A firm that rents out robot arms needs a right hand to go with them. Customers use it for demonstrations, research and light handling, and they must be able to pick up tools, boxes, cards and bags made for people. It therefore has to be a dexterous hand of adult size, with four fingers and an opposable thumb that can pinch, hold a key and hook a handle. Each hand passes through many users who knock it and overload it. The firm's own technicians repair it between rentals. It works indoors and dry, is wiped but not washed, and must not drop its load when the emergency stop cuts the supply.

The maker is a small precision machine shop that makes 500 a year. It cannot harden or grind, its gear cutter makes straight teeth only, and its moulds must pay back at this volume.

| Need | Target or limit |
|---|---|
| Mass | 490 g |
| Mounting face to longest fingertip, hand open | 200 mm at most |
| Palm without thumb | 95 mm wide, 45 mm thick at most |
| Working force | 0.5 kg at each fingertip, finger open; 1 kg at the thumb |
| Held without power | 5 kg on the tip of one straight finger; 10 kg on one bent finger, 30 mm from its knuckle; 30 kg across four fingers |
| Fingers open to shut, unloaded | 1.3 s at most |
| Arm side | flat face, four M2 screws on a 21 mm square |
| Supply and control | 24 V, 48 W lasting; RS485; one four-pole plug |
| Changing a damaged finger | 30 minutes, hand tools |
| Works cost | 1,800 euros at most |

# The design

**What loads the hand**

The unpowered loads size the hand, because they far exceed the working forces. They are 50 N on a straight fingertip, 3 N m at a bent knuckle (100 N × 30 mm) and 300 N across the fingers. The grip must also survive a power cut, so every drive has to lock by itself.

**1. Six motors for eleven joints**

One motor per joint would mean eleven. At about 15 g each that is 165 g, a third of the mass target. Six weigh 90 g: one for each finger and two for the thumb. The outer joints follow through coupling bars. Tendons from a forearm would lighten the hand, but the arm ends at the flange and has no room for them. The cost limit favours brushed 12 × 10 mm gear motors with encoders over small brushless ones.

**2. A lead screw for each finger**

The outer joint curls 0.39 degrees per degree at the open end, so 50 N at 55.5 mm from the knuckle acts as 50 × (55.5 + 0.39 × 29.5) = 3.35 N m. On a 12 mm worm wheel in the knuckle this would put 560 N on one or two tiny teeth. A screw spreads it over many threads.

- The crank pin sits 5.8 mm forward of the knuckle and 5.8 mm above it. Over 90 degrees it moves 11.6 mm, and its lever never falls below 5.8 mm.
- The screw then sees 3,350 / 5.8 = 580 N. An F6-12M thrust bearing, good for 1,590 N at rest, takes it.
- The link is 42CrMo4 with a 3 × 2 mm rod: 580 / 6 = 97 MPa.
- The M4 × 0.7 thread has a lead angle under 4 degrees and holds without a brake.

**3. Motor folded under the screw**

In line, screw and motor would reach more than 90 mm behind the knuckle, into the heel that the thumb drive and wrist need. Folded back, the motor lies under the screw, joined by 23 and 27 teeth at 10 mm centres. Each drive is 13 mm wide, so four fit at about 20 mm pitch in a palm 84 mm wide.

- Speed: 1,100 × 23 / 27 = 937 rpm, or 10.9 mm/s. The stroke takes 1.06 s.
- Force: 40% of the motor's 90 N mm stall torque, through the gears and at 0.42 N mm per newton, gives about 93 N on the nut after losses. That is 0.52 N m at the knuckle after the return spring, and 7 N at the very end of the open finger.

**4. Four identical fingers**

The fingers differ only in position, fan angle and the length of the motor's lead, so each finger part runs at 2,000 a year or more and one set of spares serves all four. Fork and drive housing are one milled 7075 piece, which keeps the screw in line with the knuckle. The knuckle pin runs in a full-width bronze sleeve: about 860 N / (10 × 2 mm) = 43 MPa. A torsion spring at each middle joint opens the finger and takes up its play.

**5. A thumb that swivels and flexes**

Swivelling through 98 degrees takes the thumb from the side of the index finger to a place opposite the fingertips. Flexion covers 52 degrees. Its motor and screw lie in line inside the thumb, which is long enough for both. The nut gives an estimated 123 N on a lever of at least 9 mm, about 1.1 N m, or 13 N at the pad.

The swivel needs a lock too. A plain gear train would let the grip open at a power cut, so a worm with a lead angle of 4.7 degrees drives a 22-tooth bronze wheel. A straight-cut wheel would touch the worm at points. The shop cannot hob a throat, so ten tooth gaps are cut one by one into a throated blank, which is enough for the range. The worm is tempered steel, greased and run in. Its motor gives 0.4 × 270 × 22 × 0.43 = 1,020 N mm.

**6. From the fingers to the arm**

A milled 7075 frame carries all drives. A wrist block reaches under it with a shelf, held by four M3 screws and two dowels. With 300 N about 130 mm from the flange, the two far arm screws are each pulled with about 630 N. Class 12.9 M2 screws, drawn to 1.3 kN, hold that.

**7. Skin and grip**

Two PC-ABS shells close the palm. The pads are silicone, ribbed on the fingers, studded on the palm and smooth on the thumb. Those on the fingertips and thumb tip are moulded into an undercut in the nylon, so they are hard to peel off. A pleated silicone boot closes the thumb's opening. Its pleats unfold, so the skin hardly stretches. The other joints stay open: seals would add friction, and the hand is not washed.

**8. Wiring**

One board under the back cover makes 12 V for the motors and limits each to 0.9 A. Six motors at 0.56 A take 40 W, about 45 W at the plug. Each motor has one six-wire lead. The finger leads are taped to their motors. The thumb's crosses the swivel in braid between two ties, so bending stays off the solder joints.

**Making**

- 7075 is milled and anodised for the frame, carriers, segments, wrist and thumb housings.
- Bars and plates are laser-cut from stainless sheet, and their pivot holes are reamed.
- Lead screws are turned from stainless and spur gears hobbed from brass. Nuts and bushes are bronze.
- Shells and tips are injection moulded, which needs draft and even walls. Silicone parts are moulded too.
- Motors, bearings, pins and fasteners are bought.

**Assembly**

1. Build each finger on its carrier: bar, base, link, screw, motor and gears, then the tip.
2. Screw the fingers to the frame.
3. Build the thumb, set it between its bearings, push the swivel shaft through, fit wheel and worm, and screw the unit to the frame.
4. Fit wrist block, board and leads.
5. Pull the barbs of pad and boot through the loose palm shell, draw the boot over the thumb and screw the shell down. Hang the back cover on the boot's skirt, swing it shut and fit the flange.

To change a finger, the flange, back cover, board and palm shell come off first. With the finger's own screws that is 16 screws, or 15 for the index finger, besides those to the arm.

**Check**

| Target | Verdict |
|---|---|
| Mass 490 g | Missed: the pieces add up to about 558 g, 14% over. The model still has this excess. Before release 68 g must come off, first from the milled aluminium; if some of it cannot, the buyer must be asked whether the arms can carry the rest |
| Length 200 mm | Met: about 180 mm |
| Palm 95 × 45 mm | Met: about 84 × 40 mm |
| 0.5 kg fingertip, 1 kg thumb | Met by calculation: 7 N and 13 N |
| 5 kg straight, 10 kg bent | Met by calculation: 580 N and 517 N on a bearing good for 1,590 N |
| 30 kg across the fingers | Met by calculation; the wrist shelf, at an estimated 235 MPa against a yield of about 500, is to be tested |
| Shut in 1.3 s | Not yet shown: 1.06 s unloaded leaves 0.24 s for friction, run-up and the stagger between starts, which is to be set and timed |
| Arm face | Met: four M2 on a 21 mm square |
| 24 V, 48 W, RS485 | Met: about 45 W, and the controller caps the lasting draw at 2 A; starts are staggered. One four-pole plug carries both |
| Finger change in 30 minutes | To be tested |
| 1,800 euros | Not costed: parts, labour and the moulds' payback are to be worked out before release; brushed motors, one finger design and self-locking drives without brakes serve it |
| Grip kept at a power cut | Screws: met, friction of about 10 degrees against a lead angle under 4. Worm: about 6 against 4.7, so its hold under shaking is to be tested; if it creeps, a thicker worm or a brake is needed |
| Pinch, key and hook grips | Posed in the model; tools, boxes, cards and bags are to be tried |

**Weak spots**

- A knock on the back of an open fingertip goes to the small thrust bearing, which reaches its 590 N at 590 × 5.8 / 75 = 46 N. The brief expects knocks, so this stays open: a stronger bearing or a yielding link is needed.
- The thumb has no slip clutch. About 2.3 N m, or 26 N sideways at the end of the open thumb, 88 mm from the swivel axis, brings the worm's radial bearings to their static rating. A clutch would add mass and cost, yet users will overload the thumb: it or larger bearings must be drawn before release.
- The thumb has no return spring, so its play stays.
- A fully shut finger presses with an estimated 8.7 N, less than the 10 N it gives at 60 degrees.

design.py (build123d, millimetres) builds the pieces and their assembly, and ends with product, the parts list, where each made piece names the folder of its shop programs. Its other words: bodies: what moves as one, the first standing still; joins: how the copies of a body hold; joints: a tree, each at 0 in the pose drawn; loops: pins that close a linkage; couples: gears, screws, belts and cables; springs: their two ends; order: each copy with the way it comes from, and how far; show: about six seconds of the product at work; stands: false if it is held, hung or bolted down; mounted: what a wall, door or bench holds; slings: cloth or cord fast to two bodies; bends: pressed aside as the other moves; part_of: the larger machine; carries: the load of its use; yearly: how many are made in a year; spec: the ratings, loads, sizes and flows of such a product; drives: what moves each axis; tools: tool points with their payload; harnesses: wires and cables with their ends, holds and runs, cut to length. Part 1 of 3:

FILE: design.py
"""Right robot hand with six motors and eleven joints, lying on its back.

x runs from the fingers to the wrist, the thumb is on +y and the palm faces up.
Fingers and thumb have frames of their own: origin at the root, tip toward -x, pads toward +z.
"""
import functools
import itertools
import math

from build123d import *


# ---------------------------------------------------------------- fits and standard parts
PIN, PIN_PRESS = 2, 0.012  # reamed H7 hole, and the oversize of the dowel in it: 320 MPa at most in the thinnest lug
PIN_FREE = 2.03  # reamed running hole
PLAY = 0.1  # a side, in forks
EYE = 1.9  # radius of a link's eye
BOSS = 2.1  # radius of a lug round a pin
LINK_T = 2
CLEVIS_GAP = 2.1
BUSH_D, BUSH_L, BUSH_PRESS = 3, 1.5, 0.03
BUSH_BORE = 2.06  # closes to the running size when the bush is pressed in
PITCH = {1.6: 0.35, 2: 0.4, 2.5: 0.45, 3: 0.5, 4: 0.7}  # ISO 261 coarse
CLEAR = {1.6: 1.8, 2: 2.2, 2.5: 2.7, 3: 3.2}  # ISO 273 fine, but medium for M1.6
SUNK_HEAD = {1.6: 3.0, 2: 3.8, 2.5: 4.7, 3: 5.5}  # ISO 7046
SUNK_RIM = 0.25
LEAD_IN = 0.3
BEARING_D, BEARING_W = 6, 2  # MR63
WORM_BEARING_D = 7  # 618/3, open, as wide as the MR63, 130 N at rest
THRUST_D, THRUST_W, THRUST_RACE, THRUST_SEAT = 8, 3.5, 1, 8.1  # F3-8M with grooved races, 990 N running and 590 N at rest
GRIP_BORE, GRIP_D, GRIP_W, GRIP_RACE = 6, 12, 4.5, 1.4  # F6-12M, 1820 N running and 1590 N at rest: it takes a finger's grip
FRONT_BEARING, REAR_BEARING, SWIVEL_FLANGE = (13, 4, 15), (16, 5, 18), 1  # F695ZZ and F625ZZ, 430 and 670 N at rest: outside, width, flange
MOTOR_W, MOTOR_H, MOTOR_L = 12, 10, 33.5  # N30 gear motor with encoder
GEARBOX_L, CAN_L = 9, 20
MOTOR_HOLES, MOTOR_PILOT = 9, 4.2
MOTOR_SHAFT_L, THUMB_SHAFT_L, WORM_SHAFT_L = 10, 3.5, 25
ENCODER_AT = 29.5  # behind the motor's face
LEAD_AT = (3.6, 6.6)  # where the six wires leave the encoder
SHAFT_D, SHAFT_FLAT = 3, 1  # D shaft; the flat is measured from the axis
SLIP = 0.02

# ---------------------------------------------------------------- linear drive
SCREW_D, SCREW_L = 4, 17.5  # M4 x 0.7, greased: 0.42 N mm for each newton on the nut
BEARING_WALL = 2.5  # holds the radial bearing, and has a thrust bearing on each side
JOURNAL_L, THUMB_JOURNAL_L = THRUST_W + BEARING_WALL + GRIP_W, 2 * THRUST_W + BEARING_WALL
NUT_BORE, NUT_KEY = 6, 4.5
NUT_PLAY, KEY_PLAY = 0.08, 0.15  # they clear the fillet that the cutter leaves between barrel and key
NUT_FROM, NUT_TO, NUT_PIN_UP = -8.8, 2.2, 5  # the thumb's nut, about its pin
PISTON_W, PISTON_NOSE, PISTON_TAIL, PISTON_HOLE = 6, 2.6, 22.7, 19.1  # a finger's nut, about its pin, which lies on the screw's axis
STOP_D, STOP_H = 3, 1  # the lug on that nut
STOP_RUN = 0.3  # from the open finger to the stop
MODULE, MOTOR_TEETH, SCREW_TEETH = 0.4, 23, 27
BACKLASH = 0.03
GEAR_FACE, GEAR_HUB_D, GEAR_HUB_L = 2.5, 7.5, 4
GEAR_CENTRES = MODULE * (MOTOR_TEETH + SCREW_TEETH) / 2
PLATE_T = 1.5
PLATE_HOLES = [(4.6, 3.2), (-4.6, -3.2)]  # about the lead screw
PLATE_HOLE_DEPTH = 5
SCREW_TAIL, THUMB_SCREW_TAIL = JOURNAL_L + 5, THUMB_JOURNAL_L + 2.5
SCREW_FLAT_FROM = JOURNAL_L - GEAR_HUB_L - 2 * PLAY
SCREW_RUN_OUT, TAIL_THREAD = 0.5, 3.5  # the nuts stay short of the thread's end
GEAR_NUT_W, GEAR_NUT_H = 5.5, 2.4  # ISO 4032 M3; it carries the screw's pull, and is locked where the thrust bearings have no end play
STUB_D, STUB_FLAT, STUB_L = 2.3, 0.7, 2.4  # the thumb's screw is driven by this end, behind its gear nut
COUPLER_D, COUPLER_L, COUPLER_NOSE_D, COUPLER_NOSE = 6.5, 5, 4.4, 0.8
COUPLER_STEP = 1.8  # where its bore narrows
GEAR_SCREW_L, SET_SCREW_L, BRACKET_SCREW_L = 2.5, 3, 4

# ---------------------------------------------------------------- fingers
KNUCKLE_Z = 20
FINGERS = {"little": (-109.3, -28.8, 4.5), "ring": (-113.5, -9.4, 1.5), "middle": (-116.5, 10.6, 0), "index": (-112, 30.5, -3.5)}  # x, y, fan
KNUCKLE_TRAVEL = 90
MIDDLE = (-26, 1.3)  # pivot of the tip segment
CRANK = (-5.8, 5.8)
BAR_ROOT = (-4.8, -0.5)  # the tip curls slowly at first, so 5 kg on the open finger pulls the screw with 580 N
NOSE_FOOT = (1.8, -1.7)  # rear end and top of the foot under that pin's lug
BAR_TIP = (-29.8, 8.2)
BAR_W, BAR_BOWS = 3, (1, 0.6)  # at the root and at the tip
SCREW_Z = 5.8
NUT_PIN = (9.5, SCREW_Z)
HEAD_W, HEAD_END, HEAD_TOP, HEAD_BOTTOM = 6.8, 1.2, 7.9, 3.2
ROD_H, ROD_EYE = 3, 2.4  # 100 MPa in the rod with 5 kg on the straight finger
# The spring gives 14 N mm open and 30 shut: 470 to 990 MPa inside its coils, half of the wire's strength.
SPRING_WIRE, SPRING_R, SPRING_COILS, SPRING_PITCH, SPRING_PRELOAD = 0.7, 2.4, 9, 0.71, 48
SPRING_LEGS, SPRING_DIP, SPRING_ROOM = (4.8, 9.5), 16, (7.5, 4.2)  # the long leg dips to the base cover; width and roof of the coil's room
SPRING_WRAP = 360 * SPRING_COILS + 90 - SPRING_DIP
SPRING_HOLE, SPRING_HOLE_D, SPRING_HOLE_TOP = (MIDDLE[0] - SPRING_R, SPRING_PITCH * SPRING_WRAP / 720), 0.9, 6.3
FINGER_W, ROOT_W, CLEVIS_W = 13, 10, 6
FORK_FRONT, FORK_BACK, FORK_TOP, FORK_FLOOR, FORK_BOTTOM = -2.5, 9.5, 6.6, -3.2, -5.2
DECK_FROM, DECK_TO, DECK_Z, CARRIER_BOTTOM, BLOCK_TOP, CARRIER_END = 15, 42, 9, 0.9, 10.7, 48
CHANNEL_W, CHANNEL_FLOOR = PISTON_W + NUT_PLAY, 2.7
STOP_AT = NUT_PIN[0] + PISTON_TAIL - STOP_D - STOP_RUN
SEAT_X = CARRIER_END - THRUST_W
GEAR_X = SEAT_X + JOURNAL_L
MOTOR_GEAR_X = GEAR_X + 2 * PLAY  # its teeth pass behind the grip bearing
CARRIER_HOLES = [(x, y) for x in (19, 37) for y in (-4.7, 4.7)]
BASE_TOP, BASE_BOTTOM, BASE_STEP, BASE_FRONT = 7.8, -1.5, -7.6, -22.3
WEB_FROM, WEB_TO, WEB_T = -20.4, -9, 1.2
COVER_FROM, COVER_TO, COVER_DEPTH, COVER_WALL = -25, -9.5, 3.8, 1
BASE_PAD_TOP, BASE_PAD_SKIRT, BASE_PAD_WALL = 9.3, 5.4, 1
RIB_PITCH, GROOVE_W, GROOVE_DEPTH = 1.4, 0.5, 0.35
BASE_GROOVES, TIP_GROOVES = 8, 19
TIP_FACE, TIP_FACE_LEAN = (-31.2, 5.2), 25
TANG_END, TANG_Z, TANG_H = -39, 6.4, 4.4
# along the curved tip: x, z, slope, half width, half height
TIP_ROWS = [(-26, 3.6, 13, 7, 6.3), (-31, 5.2, 20, 7, 6.3), (-36, 7.3, 27, 6.9, 6.2), (-40.5, 10, 34, 7, 6.5), (-45, 13.4, 40, 7.3, 6.9), (-49, 17.1, 44, 7.4, 7),
            (-52.5, 20.6, 47, 7.2, 6.8), (-55.5, 23.9, 48, 6.8, 6.4)]
TIP_DOME = 8.5
PAD_LIP_W, PAD_LIP_H = 1, 0.3  # the smooth rim round the rear end of a fingertip's pad
TIP_SEAT, TIP_SEAT_SLOPE, TIP_SEAT_RAMP = (-42.7, 14.3), 38, 128  # the pad's seat: its corner, its slope, and the angle to its end wall
TIP_PLUG = (9.2, 24.6, 8.6, 7.4, 0, 16)  # centre along the seat, length, width, depth, slope of the floor, length of the key
KEY_BELOW, KEY_H, KEY_OUT, KEY_R = 1.5, 1.2, 0.5, 3.5  # the undercut in both walls of a plug's pocket

# ---------------------------------------------------------------- thumb
SWIVEL_Y, SWIVEL_Z = 26.3, 24.5
SWIVEL_POSE, SWIVEL_TRAVEL = 50, 98  # from the plane of the palm
THUMB_ORIGIN = (-39.6, 12)  # along and out from the swivel axis
THUMB_SLOPE = 39
THUMB_RANGE = [-12, 40]  # it shuts on the side of the index finger
THUMB_AXIS_Z = -15  # of motor and lead screw
THUMB_HINGE = (-6, 1.5)  # near the front of the boot, whose pleats are short there
THUMB_CRANK, THUMB_BAR_ROOT = (-9.9, -8.1), (-3.9, -0.9)
THUMB_NUT_PIN = (-3.1, THUMB_AXIS_Z + NUT_PIN_UP)
THUMB_JOINT, THUMB_BAR_TIP = (-72, -15.6), (-70, -10.1)
THUMB_W, THUMB_BACK, THUMB_FRONT, THUMB_WALL, THUMB_EDGE = 16, -21.3, -4.1, 1.2, 3
THUMB_ROOT_TAIL, THUMB_ROOT_END, THUMB_MOTOR_X = 9, -18, -26.6
THUMB_ROOT_BROW = (-20.4, -10.6)  # reaches over the gear nut, for the housing's screws
THUMB_SEAT_X = THUMB_ROOT_END + THUMB_JOURNAL_L
THRUST_WINDOW = (THUMB_SEAT_X - THRUST_W, THUMB_SEAT_X + 0.3, -5.1, 5.1)  # in the back of the root
MOTOR_PLAY = 0.25  # a side, in the thumb's housing
TIE_HOLE = (-22.4, -7.8)
TAB_HOLE, TAB_HOLE_D, TAB_W = (THUMB_MOTOR_X + PLATE_T / 2, THUMB_AXIS_Z), 3, 2.3  # the motor's plate hangs in both halves
KNURL_D, KNURL_L, KNURL_TEETH = 2.1, 2, 12  # of the pins in the plastic tip
PIN_WAY, BAR_WAY_Z, CRANK_WAY_X = 2.4, -9.8, -14.9
HALF_FROM, HALF_WINDOW = -8, -27
HALF_END = [(-63.4, THUMB_FRONT), (-66.5, -10.8), (-62, -14.8), (-62, THUMB_BACK)]
HALF_HOLES = [(-11, -8.6), (-18, -8.6)]
EAR_HOLES = [(-59.5, -9.7), (-64, -10)]  # the first screw's head clears the encoder's magnet
EAR_Y, EAR_R = 5.5, 3.1
CUFF_FROM, CUFF_TO, CUFF_WALL, CUFF_BEAD = -49, -39, 0.8, (-45, -13.6)
NECK_BEAD_X, NECK_BEAD_W, NECK_BEAD_H, NECK_BEAD_L = -37, 2.2, 0.7, 9  # inside the boot's neck, in a groove of each half
THUMB_PAD_SIDE = [(-62.6, -2), (-64.2, -6.9), (-53.6, -6.9), (-50.6, -2)]
THUMB_TIP_FACE = -67.8
THUMB_HEEL = (1.2, 0.9, 0.5, 0.2)  # how far the back of the first rows leans toward the root
# across the tip: x, back, front, half width, fullness
THUMB_TIP_ROWS = [(THUMB_TIP_FACE, -20.6, -5, 7.6, 3.4), (-69, -21.9, -4, 8.4, 3.4), (-70.7, -22.4, -3.1, 8.8, 3.4), (-73, -21.6, -2, 8.9, 3.4), (-76.5, -18.9, -0.4, 8.8, 3.2),
                  (-80, -16.2, 0.9, 8.6, 3), (-83.5, -13.6, 1.4, 8.1, 2.8), (-87, -11.1, 0.9, 7.3, 2.6), (-90, -9.1, -0.2, 6.2, 2.4), (-92.2, -7.5, -1.5, 4.8, 2.2),
                  (-93.6, -6.1, -2.7, 3.1, 2), (-94.3, -4.9, -3.7, 1.1, 2)]
THUMB_SEAT, THUMB_SEAT_RAMP = (-76, -4.1), 140
THUMB_PLUG = (7.3, 11, 10, 6.5, 33, 8)

# ---------------------------------------------------------------- thumb swivel
WORM_MODULE, WHEEL_TEETH, WORM_PITCH_D = 0.7, 22, 8.6
WORM_X, WORM_L = -24, 8
SHIM_D, SHIM_T, WORM_FLOAT = 6, 0.2, 0.03  # DIN 988; the shim is chosen from 0.1 to 0.3 to leave this end play
WORM_WALLS = (SWIVEL_Y - WORM_L / 2 - THRUST_W, SWIVEL_Y + WORM_L / 2 + THRUST_W + SHIM_T + WORM_FLOAT)
WORM_CENTRES = (WORM_MODULE * WHEEL_TEETH + WORM_PITCH_D) / 2
WORM_Z = SWIVEL_Z - WORM_CENTRES
WORM_LEAD = math.pi * WORM_MODULE
WORM_ROOT_GAP, WORM_BACKLASH = 0.47, 0.05
WORM_HELIX = math.degrees(math.atan(WORM_MODULE / WORM_PITCH_D))
WHEEL_D, WHEEL_FACE, WHEEL_HUB_D, WHEEL_HUB_L, WHEEL_GAPS = 17.5, 5.5, 10, 5, 10
THROAT_R = WORM_PITCH_D / 2 - WORM_MODULE
SWIVEL_SHAFT_D, SWIVEL_FLAT, SWIVEL_NOSE_D, SWIVEL_HEAD = 5, 1.9, 6.8, 1
POST_XS, POST_TS, POST_RS = (-49.4, -33.5), [b[1] - SWIVEL_FLANGE for b in (FRONT_BEARING, REAR_BEARING)], (8, 9.4)
BRACKET_W, BRACKET_NOSE, BRACKET_BELOW, BRACKET_SLOT = 8.8, 0.3, 6.5, 13
BRACKET_FROM, BRACKET_TO = POST_XS[0] + POST_TS[0] + BRACKET_NOSE, POST_XS[1] - BRACKET_NOSE
CRANK_W, CRANK_FROM = 5, 19  # the bracket's narrow end, which dips into the thumb's root
BRACKET_SCREWS, CLAMP_FLAT = (-43, -37), 2.2  # they stand on a second flat, and press the shaft's driving flat against the bracket's
HEEL_FROM, HEEL_TO, HEEL_L, HEEL_W = -43.5, -36.5, 8.35, 2.5  # meets the spine 2 degrees past the range, where the swivel finds its zero
SPINE_FROM, SPINE_TO, SPINE_BOTTOM, WORM_WALL_Y, WHEEL_WALL_Y = 9, 17.8, 18, 13.8, 17.1
WORM_WALL_T, WORM_WALL_BELOW = 2.8, 4.3
KEEL_Z, KEEL_RAMP = WORM_Z - 5.5, 3  # beside the board, the outer wall reaches deeper under its bearing
TIE_EAR, TIE_EAR_R = (33.4, 18), 2  # on the front post, for the thumb's lead
SPINE_HOLES = [(-47, 13.2), (-36, 13.2)]

# ---------------------------------------------------------------- palm
PALM_TOP, PALM_SLOPE, SEAM_BELOW = 40.5, 0.055, 21.5  # the palm's face and the seam fall toward the fingers
WALL, RECESS, SIDE_DRAFT = 2, 0.8, 0.3
# round the palm: a point on the seam, the edge of the flat face above it, the edge of the flat back below it
PALM_PLAN = [((-104.8, 6), (-101.8, 6), (-88, 6)), ((-103.9, -8), (-100.9, -7.6), (-87.4, -6)), ((-101.5, -20), (-98.6, -19), (-86, -16)),
             ((-99, -29), (-96.3, -26), (-84.6, -22)), ((-97, -35), (-95, -29), (-83.4, -25.4)), ((-93.5, -38.2), (-92.5, -30.2), (-81, -27.4)),
             ((-86, -39), (-86, -30.5), (-76, -28.4)), ((-72, -39.9), (-72, -30.6), (-66, -29)), ((-54, -41), (-54, -30.6), (-52, -29.6)),
             ((-37, -41.8), (-37, -30.6), (-38, -29.8)), ((-23, -41.7), (-26, -30.2), (-27, -29.4)), ((-13, -38.8), (-19.5, -28.4), (-21, -27.4)),
             ((-7.6, -31.5), (-16.6, -24), (-18, -23)), ((-5.8, -19), (-15.8, -15), (-17, -14)), ((-5.4, 0), (-15.6, 0), (-16.8, 0)),
             ((-5.8, 19), (-15.8, 15), (-17, 14)), ((-7.4, 31.5), (-16.6, 24), (-18, 23)), ((-12.6, 38.6), (-19.5, 28.6), (-21, 27.4)),
             ((-23, 41), (-26, 30.6), (-27, 29.4)), ((-38, 41.2), (-38, 31.4), (-38, 29.8)), ((-56, 41.2), (-56, 32.2), (-53, 29.8)),
             ((-74, 41), (-74, 32.8), (-68, 29.6)), ((-88, 40.2), (-88, 32.6), (-78, 29)), ((-96, 39.2), (-95, 32.4), (-83, 28)),
             ((-100, 36), (-97.8, 31), (-85.4, 26)), ((-102, 29.5), (-99.4, 27), (-86.5, 22.5)), ((-104, 19), (-101, 18.4), (-87.5, 16))]
WRIST_Z = 20
NECK_FROM, NECK_R, NECK_BORE_R, SPIGOT_R = -16, 18.6, 16.9, 17.9
NECK_BLEND = [(-4.5, 18.8, 18.7), (-6.5, 19.7, 18.8), (-9, 21.6, 18.9), (-12, 23, 19.05), (NECK_FROM, 23.4, 19.2)]  # x, half width, half height
HEEL_FACET = [(45, 30), (26.5, 28.2), (15, 37)]  # y and z of the ledge under the sunk facet on each side of the neck
FLANGE_R, FLANGE_BACK, FLANGE_FACE, FLANGE_RECESS, FLANGE_CHAMFER = 18.8, -2.7, 0.3, 1, 0.8
ARM_HOLES = [(y, WRIST_Z + z) for y in (-10.5, 10.5) for z in (-10.5, 10.5)]
FLANGE_HOLES = [(0, 33.5), (-12.5, 16), (12.5, 16)]
PILOT_W, PILOT_H, PILOT_PLAY, PILOT_SEAT = 16, 8, 0.08, FLANGE_RECESS + 0.3  # the flange's oblong pilot centres and clocks it in the wrist block
WINDOW_W, WINDOW_H, WINDOW_Z = 15, 7.6, 9.5
LABEL_W, LABEL_H, LABEL_T, LABEL_Z = 20, 9, 0.5, 19.5
PALM_SCREWS = [(-96, -18.2), (-99, 0.9), (-98.3, 20.3)]
PAD_PROUD, FOOT_PROUD = 0.2, 0.7
PAD_SEAM, PAD_RIM = 0.5, 1  # the groove round the pad, and the rim between it and the heel's facets
PAD_FRONT_EDGE = [(-90.5, 46), (-90.6, 24), (-89.4, 1), (-87.2, -9.6), (-83, -15), (-76, -16.9), (-60, -18.7), (-47, -20.7), (-41, -23.6), (-37.4, -29.5), (-33.4, -38), (-30, -46)]
PAD_HEEL_EDGE = [(-13, -46), (-13.6, -36), (-14.6, -24), (-15.3, -8), (-15, 6), (-13.6, 17), (-11.5, 24), (-8.5, 29), (-5, 33), (-3, 46)]
PAD_TAIL_X, PAD_LOW = (-33, -13.2), 19.5
FOOT_EDGE = [(-71.5, 47), (-71, 30), (-67.5, 18.5), (-59, 12.4), (-42, 11.2), (-26, 10.8), (-18, 12), (-14.6, 19), (-12.4, 30), (-12, 47)]
FOOT_LOW = 11
STUD_D, STUD_H, STUD_PITCH, STUD_ROWS, STUD_FIRST = 2, 0.6, 4.2, 2.3, (-21.8, -30.5)
STUD_FIELD = [(-85.5, 32), (-74, 32), (-72, 22), (-65, 13.5), (-59, 9.5), (-21, 9), (-21, -31), (-26.5, -31), (-38, -19.8), (-52, -15.6), (-74, -12.8), (-83, -4), (-85.5, 5)]
ANCHOR_D, ANCHOR_BARB, ANCHOR_HEAD = 2.4, 0.5, 1.3
TAIL_D, TAIL_L = 1.4, 2.5  # the tail stands 1.8 out of the shell's inside before the barb meets its hole
PAD_ANCHORS = [(-84, 1), (-78, 19.5), (-87, 29), (-82, -13.2), (-69, 1.3), (-50, -12), (-50, 5), (-40, -18), (-40, 5), (-22.5, -24), (-22.5, -8), (-22.5, 5)]
BOOT_ANCHORS = [(-69.3, 32), (-68, 27.8), (-67.3, 22.8), (-61.8, 16.3), (-55, 15.5), (-44, 14.2), (-33, 14.2), (-21, 14.2)]
SKIRT_ANCHORS = [(-64, 13.2), (-52, 13.2), (-36, 13.6), (-16, 14.6)]  # x and z on the back cover
THUMB_NOTCH = (-52.6, -17.8, 17.9)  # from x, to x, from y; the shell roofs the index finger's gears
PALM_RIB_T = 1
PALM_RIBS = [(-74, -15, 29), (-64.5, -16, 6), (-64.5, 15, 29), (-46, -19, 12), (-35, -26, 12), (-19, -24, 12)]  # x, from y, to y: they stand on the frame
NOTCH_RIB = (-50, -19, 16.8)  # from x, to x, y
SEAM_TABS, SEAM_TAB_T, SEAM_TAB_H = [(-72, -1), (-50, -1), (-34, -1), (-76, 1)], 1.2, 2  # x and side: they rise from the back cover inside the palm shell
# pleats about the swivel axis: front x and radius, rear x and radius, half width, sag of the flanks, lift of the near rear corner
BOOT_ROOT = [(-66, -1, -18.5, 1, 14.6, 2, 0), (-66.5, 5.5, -18.3, 7.5, 15, 5, 0), (-67, 10.6, -17.6, 14, 15.6, 7.5, 0.5), (-68.4, 13.6, -15.8, 18.8, 16.8, 9.6, 1.4)]
BOOT_CRESTS = [(-71.5, 15.8, -12.5, 22.3, 19, 11, 2), (-68.2, 19.6, -16, 31, 17.5, 9, 3), (-66, 23.6, -21.6, 35.4, 15.4, 5, 14), (-65, 28, -32.6, 42, 14, -1, 6)]
BOOT_VALLEYS = [(4.8, 5.2, 4.2), (4.8, 5, 4.2), (4, 4, 3.4)]  # depth at the front, the rear and the flanks: they hold the skin that the thumb's whole travel takes
BOOT_SCOOP = [(0.24, 0.62, 1.4, 0.2), (0.5, 1, 1.1, 0), (0.76, 0.62, 1.4, -0.2)]  # across a valley: share of the pitch, of the depth and of the wall, and the flank's rise
BOOT_THROAT = [(-63.8, 31, -37.6, 44.2, 11.6, -1, 3), (-63.8, 34.4, -43.6, 47.2, 10.2, -0.5, 1)]
BOOT_WALL, BOOT_LAND, BOOT_GRIP, BOOT_STRETCH, BOOT_ROLL = 1, 0.9, 4, 0.3, 0.7  # the roll runs round the neck, next to the cuff

# ---------------------------------------------------------------- frame and board
FRAME_BOTTOM, FRAME_DECK, FRAME_TOP = 24, KNUCKLE_Z + DECK_Z, 31.5
FRAME_PLAN = [(-10, -15), (-16, -29), (-48, -35.6), (-93, -34.6), (-98.8, -19), (-101.2, -6), (-102, 6), (-101.2, 19), (-98, 33),
              (-86, 34), (-82, 36.6), (-64, 37.8), (-57, 37), (-57, SPINE_TO), (-13, SPINE_TO), (-10, 10)]
FRAME_POCKET = [(-45, -16.5), (-45, -31.6), (-23, -27), (-23, -16.5)]
TAIL_HOLES = [(x, y) for x, y in PAD_ANCHORS if x < -60]  # where the palm lies too low for the anchors' tails
BLOCK_FRONT, BLOCK_BACK, BLOCK_HOLE_DEPTH = -9.7, FLANGE_BACK + FLANGE_RECESS, 9.8
# With 300 N across the fingers the shelf is bent to 235 MPa, and each rear screw is pulled with 760 N.
SHELF_FRONT, SHELF_SIDES, SHELF_BOTTOM, HAUNCH_FRONT, HAUNCH_BOTTOM = -32.5, (-15, 8.5), 18.3, -17, 14.5
SHELF_ROWS = (-28.5, -13.5)
SHELF_SCREWS, SHELF_DOWELS = [(x, y) for x in SHELF_ROWS for y in (-10, 4)], [(x, -3) for x in SHELF_ROWS]
WRIST_DOWEL_D, WRIST_DOWEL_L = 3, 10
STANDOFF_L = 18
BOARD_T, BOARD_TOP = 1.2, FRAME_BOTTOM - STANDOFF_L
BOARD_PLAN = [(-68, -33), (-22, -33), (-14, -25), (-14, -7), (-2.2, -7), (-2.2, 7), (-14, 7), (-14, 25), (-22, 33), (-68, 33)]
BOARD_POSTS = [(-19.5, -25.5), (-36, 3)]
SHARED_POSTS = [(-51.8, -15.6), (-54, 15.2)]  # carry the board and the back cover
# x, y and heading of the mouth: the arm's socket, then those of the four fingers, the thumb and the swivel
SOCKETS = [(-11.4, 0, 0), (-64.6, -27.5, 180), (-64.6, -11.8, 180), (-64.6, 7, 180), (-64.6, 24.5, 180), (-36.6, 28, 180), (-27.6, -26, -90)]
MOTOR_WIRES = [("M{}_P", "red", 0.56), ("M{}_N", "white", 0.56), ("GND", "black", 0.01), ("+3V3", "blue", 0.01), ("M{}_A", "yellow", 0), ("M{}_B", "green", 0)]  # net, colour, lasting amps
COVER_POSTS = [(-84, -17.7), (-84, 19.7)]

# ---------------------------------------------------------------- frames
KNUCKLES = [Pos(x, y, KNUCKLE_Z) * Rot(0, 0, fan) for x, y, fan in FINGERS.values()]
SWIVEL = Pos(0, SWIVEL_Y, SWIVEL_Z) * Rot(SWIVEL_POSE - 90, 0, 0)
THUMB_ON_SWIVEL = Pos(THUMB_ORIGIN[0], 0, THUMB_ORIGIN[1]) * Rot(0, THUMB_SLOPE, 0) * Rot(180, 0, 0)
THUMB = SWIVEL * THUMB_ON_SWIVEL
PALM_FACE = Plane((0, 0, PALM_TOP), x_dir=(1, 0, PALM_SLOPE), z_dir=(-PALM_SLOPE, 0, 1))
SEAM = Plane((0, 0, PALM_TOP - SEAM_BELOW), x_dir=PALM_FACE.x_dir, z_dir=PALM_FACE.z_dir)
TIP_END = Plane(Pos(TIP_FACE[0], 0, TIP_FACE[1]) * Rot(0, 90 - TIP_FACE_LEAN, 0))
TIP_SEAT_PLANE = Plane(Pos(TIP_SEAT[0], 0, TIP_SEAT[1]) * Rot(0, TIP_SEAT_SLOPE, 0))
THUMB_SEAT_PLANE = Plane(Pos(THUMB_SEAT[0], 0, THUMB_SEAT[1]))
# the palm shell leaves no room for the index finger's outer front screw
CARRIER_SCREWS = [k * Pos(x, y, FRAME_TOP - KNUCKLE_Z) for k in KNUCKLES for x, y in CARRIER_HOLES if not (k is KNUCKLES[-1] and (x, y) == CARRIER_HOLES[1])]
UP, DOWN = (Align.CENTER, Align.CENTER, Align.MIN), (Align.CENTER, Align.CENTER, Align.MAX)
CUT = Mode.SUBTRACT


# ================================================================ features that several pieces share
def span(x0, x1, y0, y1, radius=0, mode=Mode.ADD):
    """A rectangle by its edges, in the open sketch."""
    with Locations(((x0 + x1) / 2, (y0 + y1) / 2)):
        return RectangleRounded(x1 - x0, y1 - y0, radius, mode=mode) if radius else Rectangle(x1 - x0, y1 - y0, mode=mode)


def discs(points, d, mode=Mode.ADD):
    """Circles of diameter d, in the open sketch."""
    with Locations(*points):
        return Circle(d / 2, mode=mode)


def outline(*corners):
    """A face from corners (x, y) or (x, y, radius), facing +z."""
    points = [Vector(*c[:2]) for c in corners]
    turns = []
    for k, c in enumerate(corners):
        p, r = points[k], c[2] if len(c) > 2 else 0
        a, b = (points[k - 1] - p).normalized(), (points[(k + 1) % len(points)] - p).normalized()
        half = math.radians(a.get_angle(b)) / 2
        turns.append([p + a * (r / math.tan(half)), p + (a + b).normalized() * (r / math.sin(half) - r), p + b * (r / math.tan(half))] if r else [p])
    return closed(turns)


def belt(*circles):
    """The face inside a belt round circles ((x, y), radius), listed anticlockwise; radius 0 is a corner."""
    normals = []
    for (p, r), (q, s) in zip(circles, circles[1:] + circles[:1]):
        normals.append(math.atan2(q[1] - p[1], q[0] - p[0]) - math.acos((r - s) / math.dist(p, q)))
    turns = []
    for k, (p, r) in enumerate(circles):
        start, wrap = normals[k - 1], (normals[k] - normals[k - 1]) % math.tau
        turns.append([Vector(p[0] + r * math.cos(start + wrap * f), p[1] + r * math.sin(start + wrap * f)) for f in ((0, 0.5, 1) if r else (0,))])
    return closed(turns)


def closed(turns):
    """Joins corners and three-point arcs by straight lines."""
    edges = []
    for before, turn in zip(turns[-1:] + turns, turns):
        edges.append(Edge.make_line(before[-1], turn[0]))
        if len(turn) == 3:
            edges.append(Edge.make_three_point_arc(*turn))
    face = Face(Wire(edges))
    return face if face.normal_at().Z > 0 else -face


def sunk_holes(size, depth):
    """Countersunk clearance holes for ISO 7046 screws, at the open locations."""
    CounterSinkHole(CLEAR[size] / 2, SUNK_HEAD[size] / 2 + SUNK_RIM, depth, 90)


def d_section(d, flat):
    with BuildSketch() as section:
        Circle(d / 2)
        span(-d, d, flat, d, mode=CUT)
    return section.sketch


def gear_section(module, teeth):
    """Involute teeth of 20 degrees that widen into their roots, one of them on +x."""
    pitch = module * teeth / 2
    base, root, tip = pitch * math.cos(math.radians(20)), pitch - 1.25 * module, pitch + module
    roll = lambda r: math.tan(math.acos(base / r)) - math.acos(base / r)
    half = lambda r: (math.pi * module / 2 - BACKLASH) / (2 * pitch) + roll(pitch) - roll(max(r, base))
    turns = []
    for k in range(teeth):
        at = lambda r, side: Vector(r, 0).rotate(Axis.Z, 360 * k / teeth + side * math.degrees(half(r)))
        turns += [[at(root, -1.2)], [at(r, -1) for r in (base, pitch, tip)], [at(r, 1) for r in (tip, pitch, base)], [at(root, 1.2)]]
    return closed(turns)


def loop(points, parts=1):
    """A smooth closed wire through the points, in so many edges."""
    p = [Vector(point) for point in points]
    tangent = lambda k: (p[(k + 1) % len(p)] - p[k - 1]) * (2 / 3) - (p[(k + 2) % len(p)] - p[k - 2]) / 12
    step = len(p) // parts
    return Wire([Edge.make_spline((p + p)[k:k + step + 1], [tangent(k), tangent(k + step)], parameters=list(range(step + 1)), scale=False) for k in range(0, len(p), step)])


def oval(fullness, count, first=0):
    """Points round a unit oval: fullness 2 is an ellipse, 4 nearly square."""
    turns = [(math.cos(math.tau * k / count), math.sin(math.tau * k / count)) for k in range(first, first + count)]
    return [(c / size, s / size) for c, s in turns for size in [(abs(c) ** fullness + abs(s) ** fullness) ** (1 / fullness)]]


def skinned(*bands):
    """A solid from lofted bands of wires; each band starts on the last wire of the one before."""
    faces = [Face(bands[0][0]), *(face for band in bands for face in Shell.make_loft(band).faces()), Face(bands[-1][-1])]
    return Solid(Shell(faces)).fix()


def pad_plug(seat, plug, reach=5):
    """Seats the pad in the tip, and cores the tip out; it draws along z."""
    centre, length, width, depth, slope, _ = plug
    mouth = seat.location * Pos(-centre, 0)
    with BuildPart() as part:
        with BuildSketch(Plane(mouth)):
            SlotOverall(length, width)
        with BuildSketch(Plane(Pos(0, 0, -depth) * mouth * Rot(0, slope, 0))):
            SlotOverall(length - 1, width - 1.8)
        loft()
        with BuildSketch(Plane(mouth)):
            SlotOverall(length, width)
        extrude(amount=reach, dir=(0, 0, 1))
    return part.part


def pad_room(seat, ramp, plug, keyed=True):
    """What a fingertip's pad takes out of the tip: all above its seat and end wall, a plug below the seat, and the undercut that locks the plug in."""
    with BuildPart() as room:
        with BuildSketch(Plane(seat.origin, x_dir=seat.x_dir, z_dir=(0, -1, 0))):
            wall = Vector(-16, 0).rotate(Axis.Z, -ramp)
            add(outline((-40, 0), (0, 0), (wall.X, wall.Y), (wall.X, 20), (-40, 20)))
        extrude(amount=12, both=True)
        add(pad_plug(seat, plug))
        if keyed:
            centre, _, width, _, _, length = plug
            with BuildSketch(seat.offset(-KEY_BELOW)):
                with Locations((-centre, 0)):
                    RectangleRounded(length, width + 2 * KEY_OUT, KEY_R)
            extrude(amount=-KEY_H)
    return room.part


# ================================================================ linear drive
def lead_screw(tail, flat, flat_from, stub=0):
    """M4 thread toward -z; the journal stands on the shoulder at z = 0, and ends in an M3 thread for the gear nut."""
    with BuildPart() as screw:
        Cylinder(SCREW_D / 2, SCREW_L, align=DOWN)
        Cylinder(SHAFT_D / 2, tail, align=UP)
        ends = screw.edges().filter_by(GeomType.CIRCLE).sort_by(Axis.Z)
        chamfer([ends[0], ends[-1]], 0.3)
        if stub:
            Cylinder(STUB_D / 2, tail + stub, align=UP)
        with BuildSketch(Plane.XY.offset(flat_from)):
            span(-SHAFT_D, SHAFT_D, flat, SHAFT_D)
        extrude(amount=tail, mode=CUT)
    return screw.part


def make_lead_screw():
    return lead_screw(SCREW_TAIL, SHAFT_FLAT, SCREW_FLAT_FROM)


def make_thumb_lead_screw():
    return lead_screw(THUMB_SCREW_TAIL, STUB_FLAT, THUMB_SCREW_TAIL, STUB_L)


def make_lead_nut():
    """A square piston that slides between the carrier's channel and the frame, in line with the link."""
    low, high = CHANNEL_FLOOR - SCREW_Z + NUT_PLAY / 2, DECK_Z - SCREW_Z - NUT_PLAY / 2
    with BuildPart() as nut:
        with BuildSketch(Plane.XZ):
            add(outline((-PISTON_NOSE, low, PISTON_NOSE), (PISTON_TAIL, low, LEAD_IN), (PISTON_TAIL, high), (-PISTON_NOSE, high, PISTON_NOSE)))
            Circle(PIN / 2, mode=CUT)
        extrude(amount=PISTON_W / 2, both=True)
        with Locations((PISTON_TAIL - STOP_D / 2, 0, high)):
            Cylinder(STOP_D / 2, STOP_H, align=UP)
        Box(2 * PISTON_NOSE, CLEVIS_GAP, 2 * PISTON_W, mode=CUT)
        with Locations(Plane.YZ.offset(PISTON_TAIL)):
            Hole(SCREW_D / 2, PISTON_HOLE)
    return nut.part


def make_thumb_nut():
    radius = (NUT_BORE - NUT_PLAY) / 2
    with BuildPart() as nut:
        with BuildSketch(Plane.YZ.offset(NUT_FROM)):
            Circle(radius)
        extrude(amount=NUT_TO - NUT_FROM)
        with BuildSketch(Plane.XZ):  # key and lug
            top = NUT_PIN_UP + BOSS
            add(outline((NUT_FROM, 0), (NUT_TO, 0), (NUT_TO, top, 2), (-NUT_TO, top, 2), (-NUT_TO, NUT_BORE / 2), (NUT_FROM, NUT_BORE / 2)))
        extrude(amount=NUT_KEY / 2 - KEY_PLAY, both=True)
        with BuildSketch(Plane.YZ):
            Circle(SCREW_D / 2)
            span(-CLEVIS_GAP / 2, CLEVIS_GAP / 2, NUT_BORE / 2, top + 1)
        extrude(amount=-NUT_FROM, both=True, mode=CUT)
        with BuildSketch(Plane.XZ):
            discs([(0, NUT_PIN_UP)], PIN)
        extrude(amount=NUT_KEY, both=True, mode=CUT)
    return nut.part


def make_motor_gear():
    with BuildPart() as gear:
        extrude(gear_section(MODULE, MOTOR_TEETH), GEAR_FACE)
        Cylinder(GEAR_HUB_D / 2, GEAR_HUB_L, align=DOWN)
        extrude(d_section(SHAFT_D + SLIP, SHAFT_FLAT + SLIP), GEAR_HUB_L, both=True, mode=CUT)
        with Locations(Plane((0, GEAR_HUB_D / 2, -GEAR_HUB_L / 2), z_dir=(0, 1, 0))):
            Hole(2 / 2, GEAR_HUB_D / 2)
    return gear.part


def make_screw_gear():
    """Its hub carries the grip bearing's turning race."""
    with BuildPart() as gear:
        extrude(gear_section(MODULE, SCREW_TEETH), GEAR_FACE)
        Cylinder((GRIP_BORE - SLIP) / 2, GEAR_HUB_L, align=DOWN)
        extrude(d_section(SHAFT_D + SLIP, SHAFT_FLAT + SLIP), GEAR_HUB_L, both=True, mode=CUT)
    return gear.part


def make_coupler():
    """Floats between the motor's shaft and the screw's stub, and carries torque only."""
    with BuildPart() as coupler:
        Cylinder(COUPLER_D / 2, COUPLER_L - COUPLER_NOSE, align=UP)
        Cylinder(COUPLER_NOSE_D / 2, COUPLER_NOSE, align=DOWN)
        extrude(d_section(STUB_D + SLIP, STUB_FLAT + SLIP), COUPLER_L, both=True, mode=CUT)
        extrude(Pos(0, 0, COUPLER_STEP) * d_section(SHAFT_D + SLIP, SHAFT_FLAT + SLIP), -COUPLER_L, mode=CUT)
    return coupler.part


def make_motor_plate():
    """Carries the motor, and at the origin the lead screw's three bearings."""
    with BuildPart() as plate:
        with BuildSketch():
            span(-FINGER_W / 2, FINGER_W / 2, -GEAR_CENTRES - MOTOR_H / 2, 5.4, 1)
            discs([(0, 0)], BEARING_D, CUT)
            discs([(0, -GEAR_CENTRES)], MOTOR_PILOT, CUT)
        extrude(amount=BEARING_WALL)
        with Locations(*[(side * MOTOR_HOLES / 2, -GEAR_CENTRES, BEARING_WALL) for side in (-1, 1)], *[(x, y, BEARING_WALL) for x, y in PLATE_HOLES]):
            sunk_holes(1.6, BEARING_WALL)
    return plate.part


def make_thumb_motor_plate():
    """Its tabs take the motor's torque, with play enough for the shaft to line up with the lead screw."""
    with BuildPart() as plate:
        with BuildSketch():
            RectangleRounded(MOTOR_W - 4 * PLAY, MOTOR_H - 4 * PLAY, 1)
            RectangleRounded(THUMB_W - 1, TAB_W, 0.4)
            discs([(0, 0)], COUPLER_NOSE_D + 4 * PLAY, CUT)
        extrude(amount=PLATE_T)
        with Locations(*[(side * MOTOR_HOLES / 2, 0, PLATE_T) for side in (-1, 1)]):
            sunk_holes(1.6, PLATE_T)
    return plate.part


def make_pivot_bush(length=BUSH_L):
    with BuildPart() as bush:
        Cylinder((BUSH_D + BUSH_PRESS) / 2, length)
        chamfer(bush.edges().filter_by(GeomType.CIRCLE).sort_by(Axis.Z)[-1], 0.15)
        Hole(BUSH_BORE / 2)
    return bush.part


def make_pivot_sleeve():
    """Runs through both cheeks of a finger's joint: 43 MPa at the knuckle with 5 kg on the straight finger."""
    return make_pivot_bush(ROOT_W)


# ================================================================ finger
def make_knuckle_carrier():
    """The knuckle's fork and the housing of its drive, in one piece."""
    inner, chin = ROOT_W / 2 + PLAY, FORK_BACK + 1.5
    with BuildPart() as carrier:
        with BuildSketch(Plane.XZ):
            add(outline((FORK_FRONT, FORK_BOTTOM, 2), (chin, FORK_BOTTOM, 1), (chin, CARRIER_BOTTOM, 2.1), (CARRIER_END, CARRIER_BOTTOM), (CARRIER_END, BLOCK_TOP), (DECK_TO, BLOCK_TOP),
                        (DECK_TO, DECK_Z), (DECK_FROM, DECK_Z), (DECK_FROM, FORK_TOP), (FORK_FRONT, FORK_TOP, 1.5)))
        extrude(amount=FINGER_W / 2, both=True)
        with BuildSketch(Plane.XY.offset(FORK_FLOOR)):  # fork
            span(FORK_FRONT - 3, FORK_BACK, -inner, inner, 1.6)
        extrude(amount=20, mode=CUT)
        with BuildSketch(Plane.XZ):  # nose for the coupling bar
            add(belt((BAR_ROOT, BOSS), ((FORK_FRONT - 1.5, FORK_BOTTOM), 0), ((FORK_FRONT, FORK_BOTTOM), 0), ((FORK_FRONT, BAR_ROOT[1] + BOSS), 0)))
            span(FORK_FRONT, NOSE_FOOT[0], FORK_BOTTOM, NOSE_FOOT[1])
        extrude(amount=CLEVIS_W / 2, both=True)
        with BuildSketch(Plane.XY.offset(CHANNEL_FLOOR)):  # slots in and beside the nose
            for y, end in ((0, -1.2), (inner - CLEVIS_GAP / 2, NOSE_FOOT[0] + 2), (CLEVIS_GAP / 2 - inner, NOSE_FOOT[0] + 2)):
                with Locations((end - 5, y)):
                    SlotOverall(10, CLEVIS_GAP)
        extrude(amount=-10, mode=CUT)
        with BuildSketch(Plane.XY.offset(CHANNEL_FLOOR)):  # room for the link's head, and the nut's channel
            span(0, DECK_FROM, -HEAD_W / 2 - 0.3, HEAD_W / 2 + 0.3, 1.6)
            span(FORK_BACK, CARRIER_END, -CHANNEL_W / 2, CHANNEL_W / 2)
        extrude(amount=10, mode=CUT)
        with Locations(Plane.YZ.offset(CARRIER_END)):  # seat of the front thrust bearing, threads for the motor's plate
            with Locations((0, SCREW_Z)):
                Hole(THRUST_SEAT / 2, THRUST_W + LEAD_IN)
                with Locations(*PLATE_HOLES):
                    Hole(1.6 / 2, PLATE_HOLE_DEPTH)
        with Locations(*[(x, y, DECK_Z) for x, y in CARRIER_HOLES]):
            Hole(2 / 2)
        with BuildSketch(Plane.XZ):
            discs([(0, 0), BAR_ROOT], PIN)
        extrude(amount=FINGER_W, both=True, mode=CUT)
    return carrier.part


def make_base_segment():
    with BuildPart() as base:
        with BuildSketch(Plane.XZ):  # root, inside the fork
            add(belt(((0, 0), 3), ((0, BASE_TOP - 1), 1), ((BASE_STEP, BASE_TOP), 0), ((BASE_STEP, BASE_BOTTOM), 0)))
        extrude(amount=ROOT_W / 2, both=True)
        with BuildSketch(Plane.XZ):
            add(belt((MIDDLE, MIDDLE[1] - BASE_BOTTOM), ((BASE_STEP, BASE_BOTTOM), 0), ((BASE_STEP, BASE_TOP), 0), ((BASE_FRONT, BASE_TOP), 0)))
        extrude(amount=FINGER_W / 2, both=True)
        with BuildSketch() as channel:
            span(-40, 5, BUSH_L - ROOT_W / 2, ROOT_W / 2 - BUSH_L)
            span(-40, WEB_TO - 0.5, -ROOT_W / 2 - PLAY, ROOT_W / 2 + PLAY, 1.6)
        extrude(amount=10, both=True, mode=CUT)
        with BuildSketch(Plane.XY.offset(BASE_TOP)):  # web under the pad, notched for the coupling bar
            add(channel.sketch)
            span(WEB_FROM, WEB_TO, -FINGER_W, FINGER_W, mode=Mode.INTERSECT)
            with Locations((WEB_FROM, 0)):
                SlotOverall(10, 3.2, mode=CUT)
        extrude(amount=-WEB_T)
        with BuildSketch(Plane.XZ):
            discs([(0, 0)], BUSH_D)
            discs([CRANK, MIDDLE], PIN)
        extrude(amount=FINGER_W, both=True, mode=CUT)
    return base.part


def cover_hollow():
    half, floor = (ROOT_W + PLAY) / 2 - COVER_WALL, BASE_BOTTOM - COVER_DEPTH + COVER_WALL
    with BuildPart() as hollow:
        with BuildSketch(Plane.YZ):
            add(outline((0.1 - half, floor, 1.5), (half - 0.1, floor, 1.5), (half, 1), (-half, 1)))
        extrude(amount=COVER_FROM - 10)
    return hollow.part


def make_base_cover():
    """Rounds off the back of the base segment."""
    lip = ROOT_W / 2 + PLAY / 2
    with BuildPart() as cover:
        with BuildSketch(Plane.XY.offset(BASE_BOTTOM)):
            span(COVER_FROM, COVER_TO, -FINGER_W / 2, FINGER_W / 2)
        extrude(amount=-COVER_DEPTH, taper=3)
        fillet(cover.edges().filter_by(Axis.X).group_by(Axis.Z)[0], 3.5)
        with BuildSketch(Plane.XY.offset(BASE_BOTTOM)):  # lips between the channel's walls
            span(WEB_FROM + 1, COVER_TO - 2, -lip, lip)
        extrude(amount=1.5, taper=1)
        add(cover_hollow(), mode=CUT)
    return cover.part


def make_base_pad():
    half = FINGER_W / 2 + BASE_PAD_WALL

    def crown(less):
        side, top = half - less, BASE_PAD_TOP - less
        return outline((-side, BASE_PAD_SKIRT), (side, BASE_PAD_SKIRT), (side, top - 0.4, 1.6 - less), (0, top + 0.1, 40), (-side, top - 0.4, 1.6 - less))

    with BuildPart() as grooves:  # they run on down both sides
        with BuildSketch(Plane.XY.offset(BASE_PAD_SKIRT)):
            with Locations(((WEB_FROM + WEB_TO) / 2, 0)):
                with GridLocations(RIB_PITCH, 0, BASE_GROOVES, 1):
                    Rectangle(GROOVE_W, 2 * FINGER_W)
        extrude(amount=5)
        extrude(Plane.YZ * crown(GROOVE_DEPTH), BASE_FRONT, mode=CUT)
    with BuildPart() as pad:
        extrude(Plane.YZ.offset(BASE_STEP) * crown(0), BASE_FRONT - BASE_STEP)
        with BuildSketch(Plane.XY.offset(BASE_TOP)):
            span(BASE_FRONT, BASE_STEP, -FINGER_W / 2, FINGER_W / 2)
        extrude(amount=-5, mode=CUT)
        with BuildSketch():  # hollow ends clear the link head, the tip's clevis and the coupling bar
            span(WEB_TO, 0, -ROOT_W / 2, ROOT_W / 2, 2.5)
            span(-30, WEB_FROM + PLAY, -ROOT_W / 2 - 0.4, ROOT_W / 2 + 0.4, 2.5)
            span(-30, WEB_FROM + 1.4, -1.3, 1.3, 0.6)
        extrude(amount=12, mode=CUT)
        add(grooves.part, mode=CUT)
    return pad.part


def on_face(z):
    """The point of the tip shell's leaning end face at this height."""
    return TIP_FACE[0] - (z - TIP_FACE[1]) * math.tan(math.radians(TIP_FACE_LEAN)), z

def make_tip_lug():
    """Hub, clevis and tang of the tip segment."""
    low, high = TANG_Z - TANG_H / 2, TANG_Z + TANG_H / 2
    with BuildPart() as lug:
        with BuildSketch(Plane.XZ):
            add(belt((MIDDLE, 2.6), ((MIDDLE[0] + 1.2, 5.5), 1.5), (on_face(7), 0), (on_face(0), 0)))
        extrude(amount=ROOT_W / 2, both=True)
        with BuildSketch(Plane.XZ):
            add(belt((BAR_TIP, 2), (on_face(high), 0), (on_face(5), 0), ((MIDDLE[0] - 0.5, 5), 0)))
            add(outline((TANG_END, low, 0.8), (MIDDLE[0] - 2, low), (BAR_TIP[0], high), (TANG_END, high, 0.8)))
        extrude(amount=CLEVIS_W / 2, both=True)
        with BuildSketch(TIP_END):
            Rectangle(30, CLEVIS_GAP)
        extrude(amount=12, mode=CUT)
        with BuildSketch(Plane.XZ):
            discs([MIDDLE], BUSH_D)
            discs([BAR_TIP], PIN)
        extrude(amount=ROOT_W, both=True, mode=CUT)
        with Locations((MIDDLE[0], 0, SPRING_ROOM[1])):  # room for the spring's coil, and a hole for its short leg
            Box(20, SPRING_ROOM[0], 10, align=DOWN, mode=CUT)
        with Locations((*SPRING_HOLE, SPRING_HOLE_TOP)):
            Cylinder(SPRING_HOLE_D / 2, SPRING_LEGS[0], align=DOWN, mode=CUT)
    return lug.part


SPRING_EXIT = Pos(MIDDLE[0], -SPRING_HOLE[1], MIDDLE[1]) * Rot(0, SPRING_DIP, 0) * Pos(0, 0, -SPRING_R)


def make_return_spring():
    """Wound round the middle pivot's sleeve. It opens the finger against its weight, and so keeps the thread and every pin on the side that a grip loads."""
    with BuildPart() as spring:
        with BuildSketch(Plane.XZ):
            discs([MIDDLE], 2 * SPRING_R + SPRING_PITCH)
            discs([MIDDLE], 2 * SPRING_R - SPRING_PITCH, CUT)
        extrude(amount=SPRING_HOLE[1] + SPRING_PITCH / 2, both=True)
        with Locations((*SPRING_HOLE, MIDDLE[1])):
            Cylinder(SPRING_WIRE / 2, SPRING_LEGS[0], align=UP)
        with Locations(SPRING_EXIT * Rot(0, 90, 0)):
            Cylinder(SPRING_WIRE / 2, SPRING_LEGS[1], align=UP)
    return spring.part


@functools.cache
def fingertip(inset=0):
    """The curved tip, shell and pad as one body."""
    rings = [(Plane(Pos(x, 0, z) * Rot(0, slope, 0)), 0, w - inset, h - inset) for x, z, slope, w, h in TIP_ROWS]
    plane, _, w, h = rings[-1]
    rings += [(plane, (inset - TIP_DOME) * math.sin(a), w * math.cos(a), h * math.cos(a)) for a in map(math.radians, (24, 45, 65, 84))]
    return Solid.make_loft([loop([plane.from_local_coords((x, w * s, -h * c)) for c, s in oval(2.25, 16, 1)]) for plane, x, w, h in rings])


def tang_socket(reach=14):
    with BuildPart() as socket:
        with BuildSketch(Plane.YZ.offset(TANG_END - 0.5)):
            with Locations((0, TANG_Z)):
                Rectangle(CLEVIS_W + 0.04, TANG_H + 0.04)
        extrude(amount=reach, taper=-0.6)
        with BuildSketch(Plane.YZ.offset(TANG_END - 0.3)):  # lets air and glue out
            span(-1.5, 1.5, TANG_Z, TANG_Z + TANG_H / 2 + 1.3, 1)
        extrude(amount=reach, taper=-0.6)
        with BuildSketch(Plane.XZ):  # lead-in, clear of the tang's fillets
            low, high = TANG_Z - TANG_H / 2, TANG_Z + TANG_H / 2
            (x0, z0), (x1, z1) = on_face(low - 1.1), on_face(high + 0.4)
            add(outline((x0 - 2.3, low + 0.3), (x0 + 0.5, z0 - 0.3), (x1 + 0.5, z1 + 0.3), (x1 - 1.2, high - 0.3)))
        extrude(amount=CLEVIS_W / 2 + 0.05, both=True)
    return socket.part


def make_tip_shell(keyed=True):
    with BuildPart() as shell:
        add(fingertip())
        split(bisect_by=TIP_END, keep=Keep.BOTTOM)
        add(pad_room(TIP_SEAT_PLANE, TIP_SEAT_RAMP, TIP_PLUG, keyed), mode=CUT)
        add(tang_socket(), mode=CUT)
    return shell.part


def make_tip_pad():
    with BuildPart() as grooves:
        with BuildSketch(TIP_SEAT_PLANE.offset(0.9)):
            with Locations((1.6 - RIB_PITCH * (TIP_GROOVES - 1) / 2, 0)):
                with GridLocations(RIB_PITCH, 0, TIP_GROOVES, 1):
                    Rectangle(GROOVE_W, 20)
        extrude(amount=10)
        add(fingertip(GROOVE_DEPTH), mode=CUT)
    with BuildPart() as lip:
        with BuildSketch(Plane(TIP_SEAT_PLANE.location * Rot(0, TIP_SEAT_RAMP - 180, 0))):
            Rectangle(24, 24)
        extrude(amount=PAD_LIP_W)
        split(bisect_by=TIP_SEAT_PLANE, keep=Keep.TOP)
        add(fingertip(-PAD_LIP_H), mode=Mode.INTERSECT)
    with BuildPart() as pad:
        add(fingertip())
        add(pad_room(TIP_SEAT_PLANE, TIP_SEAT_RAMP, TIP_PLUG), mode=Mode.INTERSECT)
        add(grooves.part, mode=CUT)
        add(lip.part)
    return pad.part


def flat_link(path, width, holes):
    """A link cut from sheet, along a path, with an eye at each hole. Its y is the finger's z."""
    with BuildPart() as link:
        with BuildSketch():
            for p, q in zip(path, path[1:]):
                add(belt((p, width / 2), (q, width / 2)))
            discs(holes, 2 * EYE)
            discs(holes, PIN_FREE, CUT)
        extrude(amount=LINK_T)
    return link.part


def make_coupling_bar():
    """Bowed toward the back, to pass under the base pad when the finger is shut."""
    root, tip = Vector(BAR_ROOT), Vector(BAR_TIP)
    along = (tip - root).normalized()
    bows = [along.rotate(Axis.Z, 90) * bow for bow in BAR_BOWS]
    return flat_link([(p.X, p.Y) for p in (root, root + along * 4 + bows[0], tip - along * 4 + bows[1], tip)], BAR_W, [BAR_ROOT, BAR_TIP])


def make_drive_link():
    """Head, straight rod and eye in one piece, all on the line of pull."""
    with BuildPart() as link:
        with BuildSketch(Plane.XZ):
            add(belt((CRANK, HEAD_TOP - CRANK[1]), ((CRANK[0] + 1.5, HEAD_BOTTOM), 0), ((HEAD_END, HEAD_BOTTOM), 0), ((HEAD_END, HEAD_TOP), 0)))
        extrude(amount=HEAD_W / 2, both=True)
        with BuildSketch(Plane.XZ):
            add(belt(((HEAD_END - ROD_H / 2, SCREW_Z), ROD_H / 2), (NUT_PIN, ROD_EYE)))
        extrude(amount=LINK_T / 2, both=True)
        with BuildSketch(Plane.XZ):
            discs([CRANK, NUT_PIN], PIN_FREE)
        extrude(amount=HEAD_W, both=True, mode=CUT)
    return link.part


# ================================================================ thumb
def make_thumb_root():
    """Housing of the thumb's lead screw, with the fork of its root pivot."""
    back, front, inner = THUMB_BACK + THUMB_WALL, THUMB_FRONT - THUMB_WALL, BRACKET_W / 2 + PLAY
    x, z = THUMB_HINGE
    with BuildPart() as root:
        with BuildSketch(Plane.XZ):
            add(outline((THUMB_ROOT_END, back), (THUMB_ROOT_TAIL, back, 3), (THUMB_ROOT_TAIL, -11.2, 3), (x + 1.6, z + 3.2, 3.2), (x - 3.2, z + 3.2, 3.2), (x - 3.2, front, 2.6),
                        (THUMB_ROOT_BROW[0], front), THUMB_ROOT_BROW, (THUMB_ROOT_END, THUMB_ROOT_BROW[1])))
            discs([THUMB_HINGE], BUSH_D, CUT)
            discs([THUMB_NUT_PIN], PIN_WAY, CUT)  # the nut's pin goes in through this
            discs(HALF_HOLES, 2, CUT)
        extrude(amount=MOTOR_W / 2, both=True)
        with BuildSketch(Plane.XY.offset(THUMB_AXIS_Z + NUT_BORE / 2)):  # fork
            span(HALF_FROM, THUMB_ROOT_TAIL + 3, -inner, inner, 2.1)
        with BuildSketch(Plane.XY.offset(front)):
            span(THUMB_ROOT_END, 0, -inner, inner)
        extrude(amount=20, mode=CUT)
        with BuildSketch(Plane.XY.offset(THUMB_AXIS_Z + 1.5)):  # keyway of the nut
            span(THRUST_WINDOW[0], THUMB_ROOT_TAIL + 3, -NUT_KEY / 2, NUT_KEY / 2, 1.6)
        extrude(amount=20, mode=CUT)
        with BuildSketch(Plane.XY.offset(BAR_WAY_Z)):  # ways of the coupling bar and of the bracket's crank, which stops the open thumb at its end
            span(THUMB_ROOT_BROW[0], 0, -1.6, 1.6)
            span(CRANK_WAY_X, 0, -CRANK_W / 2 - 2 * PLAY, CRANK_W / 2 + 2 * PLAY, 1.6)
        with BuildSketch(Plane.XY.offset(THUMB_AXIS_Z + NUT_BORE / 2)):
            span(THRUST_WINDOW[0], 0, -CRANK_W / 2 - 2 * PLAY, CRANK_W / 2 + 2 * PLAY, 1.6)
        extrude(amount=10, mode=CUT)
        with Locations(Plane((THUMB_ROOT_END, 0, THUMB_AXIS_Z), x_dir=(0, -1, 0), z_dir=(-1, 0, 0))):
            CounterBoreHole(NUT_BORE / 2, THRUST_SEAT / 2, THRUST_W)  # one bore guides the nut and seats the radial bearing
        with BuildSketch(Plane.XY.offset(THUMB_AXIS_Z + THRUST_SEAT / 2)):  # the second thrust bearing goes in from the back
            span(*THRUST_WINDOW, 1.1)
        extrude(amount=-10, mode=CUT)
    return root.part


def make_thumb_link():
    with BuildPart() as link:
        with BuildSketch():
            add(belt((THUMB_CRANK, EYE), (THUMB_NUT_PIN, EYE)))
            discs([THUMB_CRANK, THUMB_NUT_PIN], PIN_FREE, CUT)
        extrude(amount=LINK_T)
    return link.part


def make_thumb_bar():
    """Runs between the motor and the housing's front wall."""
    return flat_link([THUMB_BAR_ROOT, (-5.6, -3), (-14, -3), (-24.5, -7.9), (-62, -7.9), THUMB_BAR_TIP], 2.8, [THUMB_BAR_ROOT, THUMB_BAR_TIP])


def make_thumb_inner_half():
    """The half of the thumb's housing that faces the palm."""
    back, front = THUMB_BACK + THUMB_WALL, THUMB_FRONT - THUMB_WALL
    encoder, ledge = THUMB_MOTOR_X - ENCODER_AT - 1.3, THUMB_AXIS_Z + MOTOR_H / 2 + PLAY
    with BuildPart() as half:
        with BuildSketch(Plane.YZ):
            add(outline((0, THUMB_BACK), (THUMB_W / 2, THUMB_BACK, THUMB_EDGE), (THUMB_W / 2, THUMB_FRONT, THUMB_EDGE), (0, THUMB_FRONT)))
        extrude(amount=-70)
        with BuildSketch(Plane.XZ):
            add(outline((HALF_FROM, THUMB_BACK), (HALF_FROM, THUMB_FRONT), HALF_END[0], (*HALF_END[1], 2.4), (*HALF_END[2], 4), HALF_END[3]))
        extrude(amount=-THUMB_W, mode=Mode.INTERSECT)
        with BuildSketch(Plane.XZ):
            span(-70, 0, back, front)
            span(HALF_WINDOW, 0, front, 0)  # the bar and the motor's lead leave here
        extrude(amount=-MOTOR_W / 2, mode=CUT)
        with BuildSketch(Plane.XZ):  # the motor floats in its bay
            span(-70, THUMB_MOTOR_X + 3, back, front, 1.6)
        extrude(amount=-MOTOR_W / 2 - MOTOR_PLAY, mode=CUT)
        with Locations((NECK_BEAD_X, THUMB_W / 2, THUMB_AXIS_Z)):
            Box(NECK_BEAD_W, 2 * NECK_BEAD_H, 30, mode=CUT)
        with BuildSketch(Plane.XZ.offset(-EAR_Y)):  # seat of the ear, and a ledge that keeps the motor off the bar
            add(outline((encoder, -16.5), (encoder, front), (-63.7, front), (-65.6, -10.4), (-61.8, -14), (-61.8, -16.5)))
            span(THUMB_MOTOR_X - 11, THUMB_MOTOR_X - 6, ledge, ledge + 1.4)
        extrude(amount=EAR_Y - MOTOR_W / 2 - MOTOR_PLAY)
        with Locations(*[Plane((x, THUMB_W / 2, z), z_dir=(0, 1, 0)) for x, z in HALF_HOLES]):
            sunk_holes(2, 3)
        with BuildSketch(Plane.XZ):
            discs(EAR_HOLES, 1.6)
            discs([TIE_HOLE], CLEAR[2])
            discs([TAB_HOLE], TAB_HOLE_D)
        extrude(amount=-THUMB_W, mode=CUT)
    return half.part
